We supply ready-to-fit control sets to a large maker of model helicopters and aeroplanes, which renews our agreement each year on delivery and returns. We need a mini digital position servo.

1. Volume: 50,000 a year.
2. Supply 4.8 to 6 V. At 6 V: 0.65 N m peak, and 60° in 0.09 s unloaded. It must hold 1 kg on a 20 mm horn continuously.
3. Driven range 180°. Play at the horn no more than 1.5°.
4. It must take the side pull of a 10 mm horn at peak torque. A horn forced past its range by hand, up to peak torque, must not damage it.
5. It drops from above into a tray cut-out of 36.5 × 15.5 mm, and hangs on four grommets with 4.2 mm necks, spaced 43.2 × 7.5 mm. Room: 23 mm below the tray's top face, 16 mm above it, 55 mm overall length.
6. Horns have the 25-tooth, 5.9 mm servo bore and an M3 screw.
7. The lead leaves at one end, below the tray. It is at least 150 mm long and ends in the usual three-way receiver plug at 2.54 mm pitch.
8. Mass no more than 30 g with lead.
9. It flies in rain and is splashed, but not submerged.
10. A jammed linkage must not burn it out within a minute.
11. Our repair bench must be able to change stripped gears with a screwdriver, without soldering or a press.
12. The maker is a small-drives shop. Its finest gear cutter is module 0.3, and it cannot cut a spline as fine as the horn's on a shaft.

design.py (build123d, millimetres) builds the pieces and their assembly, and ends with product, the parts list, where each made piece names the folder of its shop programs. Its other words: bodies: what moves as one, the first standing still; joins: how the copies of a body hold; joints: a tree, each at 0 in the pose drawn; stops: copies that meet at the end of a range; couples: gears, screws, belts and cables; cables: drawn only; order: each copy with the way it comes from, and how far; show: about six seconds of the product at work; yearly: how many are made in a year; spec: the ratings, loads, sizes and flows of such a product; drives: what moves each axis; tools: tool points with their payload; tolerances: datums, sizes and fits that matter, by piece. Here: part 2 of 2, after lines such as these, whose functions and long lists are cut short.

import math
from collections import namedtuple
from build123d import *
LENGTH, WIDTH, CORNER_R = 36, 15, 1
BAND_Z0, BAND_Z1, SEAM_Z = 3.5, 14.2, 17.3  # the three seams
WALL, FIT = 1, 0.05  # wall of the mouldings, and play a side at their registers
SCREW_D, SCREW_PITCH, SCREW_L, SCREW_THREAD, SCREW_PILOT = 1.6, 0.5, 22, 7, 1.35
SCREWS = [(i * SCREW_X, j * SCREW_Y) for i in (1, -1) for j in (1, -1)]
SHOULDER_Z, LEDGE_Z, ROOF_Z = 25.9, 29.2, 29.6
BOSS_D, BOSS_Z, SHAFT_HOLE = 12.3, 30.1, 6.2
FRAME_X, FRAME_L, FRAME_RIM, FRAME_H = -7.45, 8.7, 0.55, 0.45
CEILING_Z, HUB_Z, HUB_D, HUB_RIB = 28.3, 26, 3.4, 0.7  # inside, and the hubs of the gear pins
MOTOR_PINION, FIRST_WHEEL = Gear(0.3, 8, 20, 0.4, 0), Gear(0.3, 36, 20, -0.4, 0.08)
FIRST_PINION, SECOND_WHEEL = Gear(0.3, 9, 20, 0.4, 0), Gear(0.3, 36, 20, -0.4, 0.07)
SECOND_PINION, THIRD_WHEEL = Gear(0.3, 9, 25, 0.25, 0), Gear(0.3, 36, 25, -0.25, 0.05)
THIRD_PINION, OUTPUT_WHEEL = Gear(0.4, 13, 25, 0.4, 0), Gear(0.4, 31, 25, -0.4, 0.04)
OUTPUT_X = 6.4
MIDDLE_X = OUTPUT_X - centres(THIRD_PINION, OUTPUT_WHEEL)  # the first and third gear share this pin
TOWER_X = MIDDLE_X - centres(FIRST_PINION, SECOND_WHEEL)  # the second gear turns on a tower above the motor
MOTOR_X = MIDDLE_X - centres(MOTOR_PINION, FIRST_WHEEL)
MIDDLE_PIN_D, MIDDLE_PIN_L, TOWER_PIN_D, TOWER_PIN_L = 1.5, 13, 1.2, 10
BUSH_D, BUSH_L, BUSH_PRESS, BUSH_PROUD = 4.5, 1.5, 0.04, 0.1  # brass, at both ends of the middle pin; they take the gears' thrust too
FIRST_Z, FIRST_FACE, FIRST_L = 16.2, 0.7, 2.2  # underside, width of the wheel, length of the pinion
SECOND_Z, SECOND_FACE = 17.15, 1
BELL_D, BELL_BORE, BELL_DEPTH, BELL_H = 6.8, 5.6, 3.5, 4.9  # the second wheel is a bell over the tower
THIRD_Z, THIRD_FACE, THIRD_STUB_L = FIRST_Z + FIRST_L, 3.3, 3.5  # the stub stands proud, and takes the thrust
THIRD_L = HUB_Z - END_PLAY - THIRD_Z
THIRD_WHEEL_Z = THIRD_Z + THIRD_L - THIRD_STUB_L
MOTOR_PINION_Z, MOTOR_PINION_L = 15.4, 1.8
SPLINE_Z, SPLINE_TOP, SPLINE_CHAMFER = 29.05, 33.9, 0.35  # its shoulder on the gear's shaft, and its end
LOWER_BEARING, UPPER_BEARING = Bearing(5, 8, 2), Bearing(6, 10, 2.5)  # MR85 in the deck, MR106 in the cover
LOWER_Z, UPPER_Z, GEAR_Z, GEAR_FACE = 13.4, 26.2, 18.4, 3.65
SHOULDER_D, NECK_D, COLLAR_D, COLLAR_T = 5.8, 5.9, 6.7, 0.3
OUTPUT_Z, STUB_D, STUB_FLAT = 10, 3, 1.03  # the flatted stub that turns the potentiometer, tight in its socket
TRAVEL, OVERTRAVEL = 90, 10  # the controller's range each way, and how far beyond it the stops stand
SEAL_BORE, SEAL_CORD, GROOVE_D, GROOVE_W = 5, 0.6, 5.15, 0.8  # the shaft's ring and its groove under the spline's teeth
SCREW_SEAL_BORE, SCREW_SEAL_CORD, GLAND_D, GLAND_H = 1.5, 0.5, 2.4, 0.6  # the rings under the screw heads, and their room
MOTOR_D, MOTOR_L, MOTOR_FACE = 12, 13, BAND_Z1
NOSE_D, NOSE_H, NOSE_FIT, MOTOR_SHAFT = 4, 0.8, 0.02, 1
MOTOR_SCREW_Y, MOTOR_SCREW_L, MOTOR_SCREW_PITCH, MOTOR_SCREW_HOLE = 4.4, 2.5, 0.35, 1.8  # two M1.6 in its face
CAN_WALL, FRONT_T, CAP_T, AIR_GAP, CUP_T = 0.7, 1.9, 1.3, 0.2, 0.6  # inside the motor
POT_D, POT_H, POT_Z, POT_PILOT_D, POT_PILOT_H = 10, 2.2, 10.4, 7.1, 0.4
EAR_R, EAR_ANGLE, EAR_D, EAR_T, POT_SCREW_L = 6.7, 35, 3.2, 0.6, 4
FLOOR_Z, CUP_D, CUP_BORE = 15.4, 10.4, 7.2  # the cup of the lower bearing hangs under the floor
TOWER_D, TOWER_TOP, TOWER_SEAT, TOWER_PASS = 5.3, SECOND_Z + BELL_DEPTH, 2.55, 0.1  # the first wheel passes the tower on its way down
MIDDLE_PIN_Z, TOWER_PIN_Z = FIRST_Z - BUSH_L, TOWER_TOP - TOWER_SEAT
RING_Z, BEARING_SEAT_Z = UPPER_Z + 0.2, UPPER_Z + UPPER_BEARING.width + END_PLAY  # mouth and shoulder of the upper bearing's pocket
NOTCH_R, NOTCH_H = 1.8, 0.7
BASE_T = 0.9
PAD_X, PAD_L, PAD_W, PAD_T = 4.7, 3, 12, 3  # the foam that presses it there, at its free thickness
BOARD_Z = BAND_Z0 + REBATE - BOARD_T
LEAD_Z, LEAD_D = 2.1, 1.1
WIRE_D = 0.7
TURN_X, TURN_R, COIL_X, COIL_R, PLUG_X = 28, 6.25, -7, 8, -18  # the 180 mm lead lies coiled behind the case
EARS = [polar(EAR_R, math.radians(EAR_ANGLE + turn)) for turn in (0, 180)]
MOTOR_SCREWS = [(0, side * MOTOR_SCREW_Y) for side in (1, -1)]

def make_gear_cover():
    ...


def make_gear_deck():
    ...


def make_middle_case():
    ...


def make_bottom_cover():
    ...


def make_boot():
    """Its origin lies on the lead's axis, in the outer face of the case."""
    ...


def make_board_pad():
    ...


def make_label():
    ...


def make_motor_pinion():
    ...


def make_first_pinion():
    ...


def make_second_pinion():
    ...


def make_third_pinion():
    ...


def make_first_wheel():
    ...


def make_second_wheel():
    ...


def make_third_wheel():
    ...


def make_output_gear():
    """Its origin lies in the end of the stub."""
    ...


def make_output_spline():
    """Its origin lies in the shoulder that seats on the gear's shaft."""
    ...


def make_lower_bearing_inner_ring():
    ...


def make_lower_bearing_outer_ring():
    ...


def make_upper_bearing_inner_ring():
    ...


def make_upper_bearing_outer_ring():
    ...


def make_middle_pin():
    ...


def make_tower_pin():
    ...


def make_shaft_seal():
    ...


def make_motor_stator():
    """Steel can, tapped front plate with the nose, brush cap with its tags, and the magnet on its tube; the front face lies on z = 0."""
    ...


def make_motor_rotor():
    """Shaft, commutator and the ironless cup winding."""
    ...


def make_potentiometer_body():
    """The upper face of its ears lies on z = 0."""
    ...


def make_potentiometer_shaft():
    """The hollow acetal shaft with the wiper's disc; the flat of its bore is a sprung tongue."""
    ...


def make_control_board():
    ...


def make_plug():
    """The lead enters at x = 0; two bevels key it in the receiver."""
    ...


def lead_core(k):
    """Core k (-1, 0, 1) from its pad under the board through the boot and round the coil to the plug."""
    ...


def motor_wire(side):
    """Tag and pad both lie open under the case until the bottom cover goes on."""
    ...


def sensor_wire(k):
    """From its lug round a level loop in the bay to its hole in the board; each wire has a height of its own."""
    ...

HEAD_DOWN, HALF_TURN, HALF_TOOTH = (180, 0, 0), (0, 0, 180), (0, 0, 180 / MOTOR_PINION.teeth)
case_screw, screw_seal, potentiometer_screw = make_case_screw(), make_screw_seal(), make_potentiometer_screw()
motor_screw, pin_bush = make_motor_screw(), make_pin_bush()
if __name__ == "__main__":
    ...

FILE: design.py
    assembly = Compound(children=[
        Location((0, 0, 0)) * make_middle_case(),  # Middle case-1
        Location((0, 0, 0)) * make_gear_deck(),  # Gear deck-1
        Location((0, 0, 0)) * make_gear_cover(),  # Gear cover-1
        Location((0, 0, 0)) * make_bottom_cover(),  # Bottom cover-1
        Location((FRAME_X, 0, ROOF_Z)) * make_label(),  # Label-1
        Location((LENGTH / 2, 0, LEAD_Z)) * make_boot(),  # Cable boot-1
        Location((PLUG_X, 2 * TURN_R, 0)) * make_plug(),  # Receiver plug-1
        Location((0, 0, BOARD_Z)) * make_control_board(),  # Control board-1
        Location((PAD_X, 0, BASE_T)) * make_board_pad(),  # Board pad-1
        Location((MOTOR_X, 0, MOTOR_FACE)) * make_motor_stator(),  # Motor stator-1
        Location((MOTOR_X, 0, MOTOR_FACE)) * make_motor_rotor(),  # Motor rotor-1
        Location((MOTOR_X, 0, MOTOR_PINION_Z), HALF_TOOTH) * make_motor_pinion(),  # Motor pinion-1
        *[Location((MOTOR_X + x, y, FLOOR_Z)) * motor_screw for x, y in MOTOR_SCREWS],  # Motor screw
        *[Location((MIDDLE_X, 0, z)) * pin_bush for z in (MIDDLE_PIN_Z, HUB_Z)],  # Pin bush
        Location((MIDDLE_X, 0, MIDDLE_PIN_Z)) * make_middle_pin(),  # Middle pin-1
        Location((TOWER_X, 0, TOWER_PIN_Z)) * make_tower_pin(),  # Tower pin-1
        Location((MIDDLE_X, 0, FIRST_Z)) * make_first_wheel(),  # First wheel-1
        Location((MIDDLE_X, 0, FIRST_Z)) * make_first_pinion(),  # First pinion-1
        Location((TOWER_X, 0, SECOND_Z), HALF_TURN) * make_second_wheel(),  # Second wheel-1
        Location((TOWER_X, 0, TOWER_TOP), HALF_TURN) * make_second_pinion(),  # Second pinion-1
        Location((MIDDLE_X, 0, THIRD_WHEEL_Z)) * make_third_wheel(),  # Third wheel-1
        Location((MIDDLE_X, 0, THIRD_Z)) * make_third_pinion(),  # Third pinion-1
        Location((OUTPUT_X, 0, OUTPUT_Z)) * make_output_gear(),  # Output gear-1
        Location((OUTPUT_X, 0, SPLINE_Z)) * make_output_spline(),  # Output spline-1
        Location((OUTPUT_X, 0, LOWER_Z)) * make_lower_bearing_inner_ring(),  # Lower bearing inner ring-1
        Location((OUTPUT_X, 0, LOWER_Z)) * make_lower_bearing_outer_ring(),  # Lower bearing outer ring-1
        Location((OUTPUT_X, 0, UPPER_Z)) * make_upper_bearing_inner_ring(),  # Upper bearing inner ring-1
        Location((OUTPUT_X, 0, UPPER_Z)) * make_upper_bearing_outer_ring(),  # Upper bearing outer ring-1
        Location((OUTPUT_X, 0, SPLINE_Z + GROOVE_W / 2)) * make_shaft_seal(),  # Shaft seal-1
        Location((OUTPUT_X, 0, POT_Z)) * make_potentiometer_body(),  # Potentiometer body-1
        Location((OUTPUT_X, 0, POT_Z)) * make_potentiometer_shaft(),  # Potentiometer shaft-1
        *[Location((OUTPUT_X + x, y, POT_Z - EAR_T), HEAD_DOWN) * potentiometer_screw for x, y in EARS],  # Potentiometer screw
        *[Location((x, y, NOTCH_H + GLAND_H / 2)) * screw_seal for x, y in SCREWS],  # Screw seal
        *[Location((x, y, NOTCH_H), HEAD_DOWN) * case_screw for x, y in SCREWS],  # Case screw
    ])

MOTOR = "coreless brushed DC motor 12 x 13, shaft 1, 6 V, 19500 rpm, stall 6.3 mN m at 2.2 A"
POTENTIOMETER = "servo potentiometer 10 mm, 5 kohm linear, 220 deg, floating hollow shaft for 3 mm with a flat"
MR85, MR106 = "ball bearing MR85 5 x 8 x 2", "ball bearing MR106 6 x 10 x 2.5"
NYLON, BLACK, HARD_ANODISED = "PA6-GF30", "#22282b plastic", "#55575a anodised aluminium"
ABOVE, BELOW = [0, 0, 1], [0, 0, -1]
JOURNALS = [[bearing.bore / 2, 0, z + bearing.width / 2 - OUTPUT_Z] for bearing, z in ((LOWER_BEARING, LOWER_Z), (UPPER_BEARING, UPPER_Z))]


def hinge(name, x, z):
    return {"name": name, "type": "hinge", "on": "case", "moves": name, "at": [x, 0, z], "axis": ABOVE}


def mesh(follows, drive, pinion_gear, wheel_gear, between):
    return {"follows": follows, "drive": drive, "ratio": -wheel_gear.teeth / pinion_gear.teeth, "between": between}


def put(*copies, way=None, travel=20):
    return {"put": list(copies), **({"from": way, "travel": travel} if way else {})}


def seat(x, z, size, zone=None):
    """A round seat by a point on its axis: its size, and the zone that its axis keeps."""
    return {"at": [x, 0, z], "size": size, **({"position": zone} if zone else {})}


def forming_screw(length, thread, grams):
    return {"bought": f"thread-forming screw for plastics {SCREW_D} x {length}, low pan head, cross recess", "material": "steel", "finish": "blackened steel", "grams": grams,
            "threads": [{"male": True, "d": SCREW_D, "pitch": -SCREW_PITCH, "from": [0, 0, thread - length], "to": [0, 0, -length]}]}


product = {
    "name": "Mini digital coreless servo actuator",
    "yearly": 50000,
    "pieces": {
        "Gear cover": {"folder": "gear_cover", "material": NYLON, "finish": BLACK},
        "Gear deck": {"folder": "gear_deck", "material": NYLON, "finish": BLACK},
        "Middle case": {"folder": "middle_case", "material": "aluminium 6061-T6", "finish": "#ee2448 anodised aluminium"},
        "Bottom cover": {"folder": "bottom_cover", "material": NYLON, "finish": BLACK},
        "Label": {"folder": "label", "material": "PET", "finish": "#ee4a74 plastic"},
        "Cable boot": {"folder": "cable_boot", "material": "TPE", "finish": "black rubber"},
        "Control board": {"folder": "control_board", "material": "FR4", "finish": "green plastic"},
        "Board pad": {"folder": "board_pad", "material": "foam", "finish": "black rubber"},
        "Pin bush": {"folder": "pin_bush", "material": "brass C360", "finish": "brass"},
        "Motor pinion": {"folder": "motor_pinion", "material": "brass C360", "finish": "brass"},
        "First wheel": {"folder": "first_wheel", "material": "aluminium 7075-T6", "finish": HARD_ANODISED},
        "First pinion": {"folder": "first_pinion", "material": "alloy steel 42CrMo4", "finish": "steel"},
        "Second wheel": {"folder": "second_wheel", "material": "aluminium 7075-T6", "finish": HARD_ANODISED},
        "Second pinion": {"folder": "second_pinion", "material": "alloy steel 42CrMo4", "finish": "steel"},
        "Third wheel": {"folder": "third_wheel", "material": "aluminium 7075-T6", "finish": HARD_ANODISED},
        "Third pinion": {"folder": "third_pinion", "material": "alloy steel 42CrMo4", "finish": "steel"},
        "Output gear": {"folder": "output_gear", "material": "aluminium 7075-T6", "finish": HARD_ANODISED},
        "Output spline": {"folder": "output_spline", "material": "aluminium 7075-T6", "finish": "aluminium"},
        "Motor stator": {"bought": MOTOR, "material": "steel", "finish": "nickel", "grams": 6.3, "threads": [
            {"male": False, "d": SCREW_D, "pitch": MOTOR_SCREW_PITCH, "from": [x, y, 0], "to": [x, y, -FRONT_T]} for x, y in MOTOR_SCREWS]},
        "Motor rotor": {"bought": MOTOR, "material": "copper", "finish": "copper", "grams": 1.1},
        "Potentiometer body": {"bought": POTENTIOMETER, "material": "PBT", "finish": "black plastic", "grams": 0.45},
        "Potentiometer shaft": {"bought": POTENTIOMETER, "material": "acetal (POM)", "finish": "white plastic", "grams": 0.08},
        "Lower bearing inner ring": {"bought": MR85, "material": "bearing steel", "finish": "ground steel", "grams": 0.09},
        "Lower bearing outer ring": {"bought": MR85, "material": "bearing steel", "finish": "ground steel", "grams": 0.16},
        "Upper bearing inner ring": {"bought": MR106, "material": "bearing steel", "finish": "ground steel", "grams": 0.2},
        "Upper bearing outer ring": {"bought": MR106, "material": "bearing steel", "finish": "ground steel", "grams": 0.38},
        "Middle pin": {"bought": "hardened and ground pin 1.5 h6 x 13", "material": "hardened steel", "finish": "ground steel", "grams": 0.18},
        "Tower pin": {"bought": "hardened and ground pin 1.2 h6 x 10", "material": "hardened steel", "finish": "ground steel", "grams": 0.09},
        "Shaft seal": {"bought": "ORING 5x0.6", "material": "rubber NBR"},
        "Screw seal": {"bought": "ORING 1.5x0.5", "material": "rubber NBR"},
        "Case screw": forming_screw(SCREW_L, SCREW_THREAD, 0.33),
        "Potentiometer screw": forming_screw(POT_SCREW_L, POT_SCREW_L, 0.08),
        "Motor screw": {"bought": "precision screw M1.6 x 2.5, low pan head, cross recess, thread lock", "material": "steel", "finish": "blackened steel", "grams": 0.06,
                        "threads": [{"male": True, "d": SCREW_D, "pitch": MOTOR_SCREW_PITCH, "from": [0, 0, 0], "to": [0, 0, -MOTOR_SCREW_L]}]},
        "Receiver plug": {"bought": "JR servo plug 6 V 3 A, 3 contacts at 2.54 mm", "material": "PBT", "finish": "black plastic", "grams": 0.4},
    },
    "bodies": {
        "case": ["Middle case-1"],
        "output": ["Output gear-1", "Output spline-1", "Lower bearing inner ring-1", "Upper bearing inner ring-1", "Shaft seal-1", "Potentiometer shaft-1"],
        "third gear": ["Third wheel-1", "Third pinion-1"],
        "second gear": ["Second wheel-1", "Second pinion-1"],
        "first gear": ["First wheel-1", "First pinion-1"],
        "rotor": ["Motor rotor-1", "Motor pinion-1"],
    },
    # the three seams take a film of non-setting sealant, and teeth, pins and the shaft's ring take grease; neither is drawn
    "joins": [
        ["Motor pinion-1", "Motor rotor-1", "press"],
        ["First pinion-1", "First wheel-1", "press"],
        ["Second pinion-1", "Second wheel-1", "press"],
        ["Third pinion-1", "Third wheel-1", "press"],
        ["Output spline-1", "Output gear-1", "press"],
        ["Lower bearing outer ring-1", "Gear deck-1", "press"],
        ["Pin bush-1", "Gear deck-1", "press"],
        ["Pin bush-2", "Gear cover-1", "press"],
        ["Tower pin-1", "Gear deck-1", "press"],
        ["Board pad-1", "Bottom cover-1", "glue"],
        ["Label-1", "Gear cover-1", "glue"],
    ],
    "joints": [
        {**hinge("output", OUTPUT_X, UPPER_Z), "range": [-TRAVEL, TRAVEL]},
        hinge("third gear", MIDDLE_X, THIRD_Z + THIRD_L / 2),
        hinge("second gear", TOWER_X, SECOND_Z + BELL_H),
        hinge("first gear", MIDDLE_X, FIRST_Z + FIRST_L / 2),
        hinge("rotor", MOTOR_X, MOTOR_FACE),
    ],
    "stops": [{"joint": "output", "at": side * (TRAVEL + OVERTRAVEL), "between": ["Output gear-1", "Gear deck-1"]} for side in (-1, 1)],
    # 172 to 1 in all: 19500 rpm at the motor are 60 degrees in 0.09 s at the spline
    "couples": [
        mesh("third gear", "output", THIRD_PINION, OUTPUT_WHEEL, ["Third pinion-1", "Output gear-1"]),
        mesh("second gear", "third gear", SECOND_PINION, THIRD_WHEEL, ["Second pinion-1", "Third wheel-1"]),
        mesh("first gear", "second gear", FIRST_PINION, SECOND_WHEEL, ["First pinion-1", "Second wheel-1"]),
        mesh("rotor", "first gear", MOTOR_PINION, FIRST_WHEEL, ["Motor pinion-1", "First wheel-1"]),
    ],
    # the motor stalls at 6.3 mN m; the peak needs 60% of that, and the greased train passes on over 70%; a third of the stall torque may last
    "drives": [{"joint": "output", "by": ["Motor stator-1", "Motor rotor-1"], "rated": 0.21, "peak": 0.65, "speed": 667, "brake": False}],
    "tools": [{"on": "Output spline-1", "at": [OUTPUT_X, 0, SPLINE_TOP], "payload_kg": 1}],  # the load acts on a 20 mm horn, not on the axis
    # Rails: 4.8 to 6 V from the receiver on the red and black cores, 2.2 A at stall; 3.3 V, 10 mA from the board's regulator.
    # Motor: two wires from the board's P/N bridge (5 A). Potentiometer: three wires, 3.3 V, wiper to the controller's ADC, ground.
    # Signal: the white core, to the controller's timer input. There is no brake and no stop button: cutting the supply stops the drive.
    # Stall cut-off: the controller works the winding's current out from its duty and the potentiometer's speed, and after 1.5 s over 0.7 A
    # holds it to 0.7 A (the rated torque) until the load lets go. It takes no command beyond the range, so it never drives onto the stops.
    # Neutral and end points are set in the controller, through a pad under the bottom cover; its firmware is not part of this design
    "cables": [
        *({"d": LEAD_D, "finish": f"{colour} plastic", "through": lead_core(k)} for k, colour in ((-1, "black"), (0, "red"), (1, "white"))),
        *({"d": WIRE_D, "finish": f"{colour} plastic", "through": motor_wire(side)} for side, colour in ((1, "red"), (-1, "black"))),
        *({"d": WIRE_D, "finish": f"{colour} plastic", "through": sensor_wire(k)} for k, colour in ((-1, "red"), (0, "white"), (1, "black"))),
    ],
    # pins and motor go in first; every gear then drops straight onto its pin, and lifts off by hand for a gear change
    "order": [
        put("Middle case-1"),
        {"group": "motor", "steps": [put("Motor stator-1", "Motor rotor-1"), put("Motor pinion-1", way=ABOVE)]},
        {"group": "deck", "steps": [
            put("Gear deck-1"),
            put("Pin bush-1", way=ABOVE),
            put("Lower bearing inner ring-1", "Lower bearing outer ring-1", way=ABOVE),
            put("Tower pin-1", way=ABOVE),
            put("@motor", way=BELOW),
            put("Motor screw-1", "Motor screw-2", way=ABOVE)]},
        put("@deck", way=ABOVE),
        put("Middle pin-1", way=ABOVE),
        {"group": "first gear", "steps": [put("First pinion-1"), put("First wheel-1", way=BELOW)]},
        put("@first gear", way=ABOVE),
        {"group": "second gear", "steps": [put("Second wheel-1"), put("Second pinion-1", way=ABOVE)]},
        put("@second gear", way=ABOVE),
        {"group": "output", "steps": [put("Output gear-1"), put("Output spline-1", way=ABOVE)]},
        put("@output", way=ABOVE),
        {"group": "third gear", "steps": [put("Third pinion-1"), put("Third wheel-1", way=ABOVE)]},
        put("@third gear", way=ABOVE),
        put("Upper bearing inner ring-1", "Upper bearing outer ring-1", way=ABOVE),
        put("Shaft seal-1", way=ABOVE),
        {"group": "cover", "steps": [put("Gear cover-1"), put("Pin bush-2", way=BELOW)]},
        put("@cover", way=ABOVE),
        # the case now stands on its head. Potentiometer and lead, with the boot on it, come soldered to the board
        put("Potentiometer body-1", "Potentiometer shaft-1", way=BELOW),
        put("Potentiometer screw-1", "Potentiometer screw-2", way=BELOW),
        put("Control board-1", way=BELOW),  # only the two motor wires are soldered in place, in the open
        put("Cable boot-1", way=BELOW),
        {"group": "base", "steps": [put("Bottom cover-1"), put("Board pad-1", way=ABOVE)]},
        put("@base", way=BELOW),
        put(*(f"Screw seal-{k}" for k in range(1, 5)), way=BELOW),
        put(*(f"Case screw-{k}" for k in range(1, 5)), way=BELOW, travel=30),
        put("Label-1", way=ABOVE),
        put("Receiver plug-1", way=ABOVE),
    ],
    "show": [
        {"move": {"output": 40}, "seconds": 0.8},
        {"move": {"output": -40}, "seconds": 1.2},
        {"move": {"output": TRAVEL}, "seconds": 1.4},
        {"move": {"output": -TRAVEL}, "seconds": 1.8},
        {"move": {"output": 0}, "seconds": 1},
    ],
    "spec": {"grams": 29, "volts": 6, "watts": 13.2, "mates": [["Output spline-1", "M3"]],  # 13.2 W at stall
             "loads": [{"joint": "output", "newton_metres": 0.65},
                       {"on": "Output spline-1", "newtons": 65, "way": [0, 1, 0], "at": [OUTPUT_X, 0, SPLINE_TOP - 1]}]},  # the pull of a 10 mm horn at stall
    # the bearing's seat is the datum of deck and cover, and each pin keeps within 0.015 of its place from there
    "tolerances": {
        "Gear deck": {"datums": [[0, WIDTH / 2 - WALL / 2, SEAM_Z], [OUTPUT_X, 0, LOWER_Z + 1]], "features": [
            seat(OUTPUT_X, LOWER_Z + 1, "JS7"),
            seat(MIDDLE_X, MIDDLE_PIN_Z + BUSH_L / 2, "H8", 0.03),
            seat(TOWER_X, TOWER_TOP - 1, "JS8", 0.03),
            seat(MOTOR_X, MOTOR_FACE + NOSE_H / 2, "JS8", 0.05),
            {"at": [OUTPUT_X + (CUP_BORE + LOWER_BEARING.outside) / 4, 0, LOWER_Z], "place": 0.03},
            {"at": [MIDDLE_X + MIDDLE_PIN_D, 0, MIDDLE_PIN_Z], "place": 0.03},
            {"at": [TOWER_X - TOWER_PIN_D, 0, TOWER_TOP], "place": 0.03}]},
        "Gear cover": {"datums": [[0, WIDTH / 2 - WALL / 2, SEAM_Z], [OUTPUT_X, 0, UPPER_Z + 1]], "features": [
            seat(OUTPUT_X, UPPER_Z + 1, "JS7"),
            seat(OUTPUT_X, BOSS_Z - GROOVE_W / 2, "JS8", 0.03),
            seat(MIDDLE_X, HUB_Z + BUSH_L / 2, "H8", 0.03),
            seat(TOWER_X, HUB_Z + 1, "H8", 0.03),
            {"at": [OUTPUT_X + UPPER_BEARING.outside / 2 - 0.3, 0, BEARING_SEAT_Z], "place": 0.03},
            {"at": [MIDDLE_X + MIDDLE_PIN_D, 0, HUB_Z + BUSH_L], "place": 0.03},
            {"at": [TOWER_X - TOWER_PIN_D, 0, HUB_Z], "place": 0.03}]},
        "Output gear": {"general": "ISO 2768-fH", "datums": JOURNALS, "features": [
            *({"at": at, "size": "js6", "ra": 0.8} for at in JOURNALS),
            seat(0, SPLINE_Z - 1 - OUTPUT_Z, "H7", 0.03),
            {"at": [-STUB_FLAT, 0, POT_Z + POT_H / 2 - OUTPUT_Z], "place": 0.04},
            {"at": [(SHOULDER_D + LOWER_BEARING.bore) / 4, 0, LOWER_Z + LOWER_BEARING.width - OUTPUT_Z], "place": 0.02},
            {"at": [(COLLAR_D + UPPER_BEARING.bore) / 4, 0, UPPER_Z - OUTPUT_Z], "place": 0.02}]},
        # their bores, as hardened: with the teeth they leave about 1 degree of play at the horn
        **{f"{which} pinion": {"features": [seat(0, FIRST_L / 2, [-0.015, 0.015])]} for which in ("First", "Second", "Third")},
    },
}
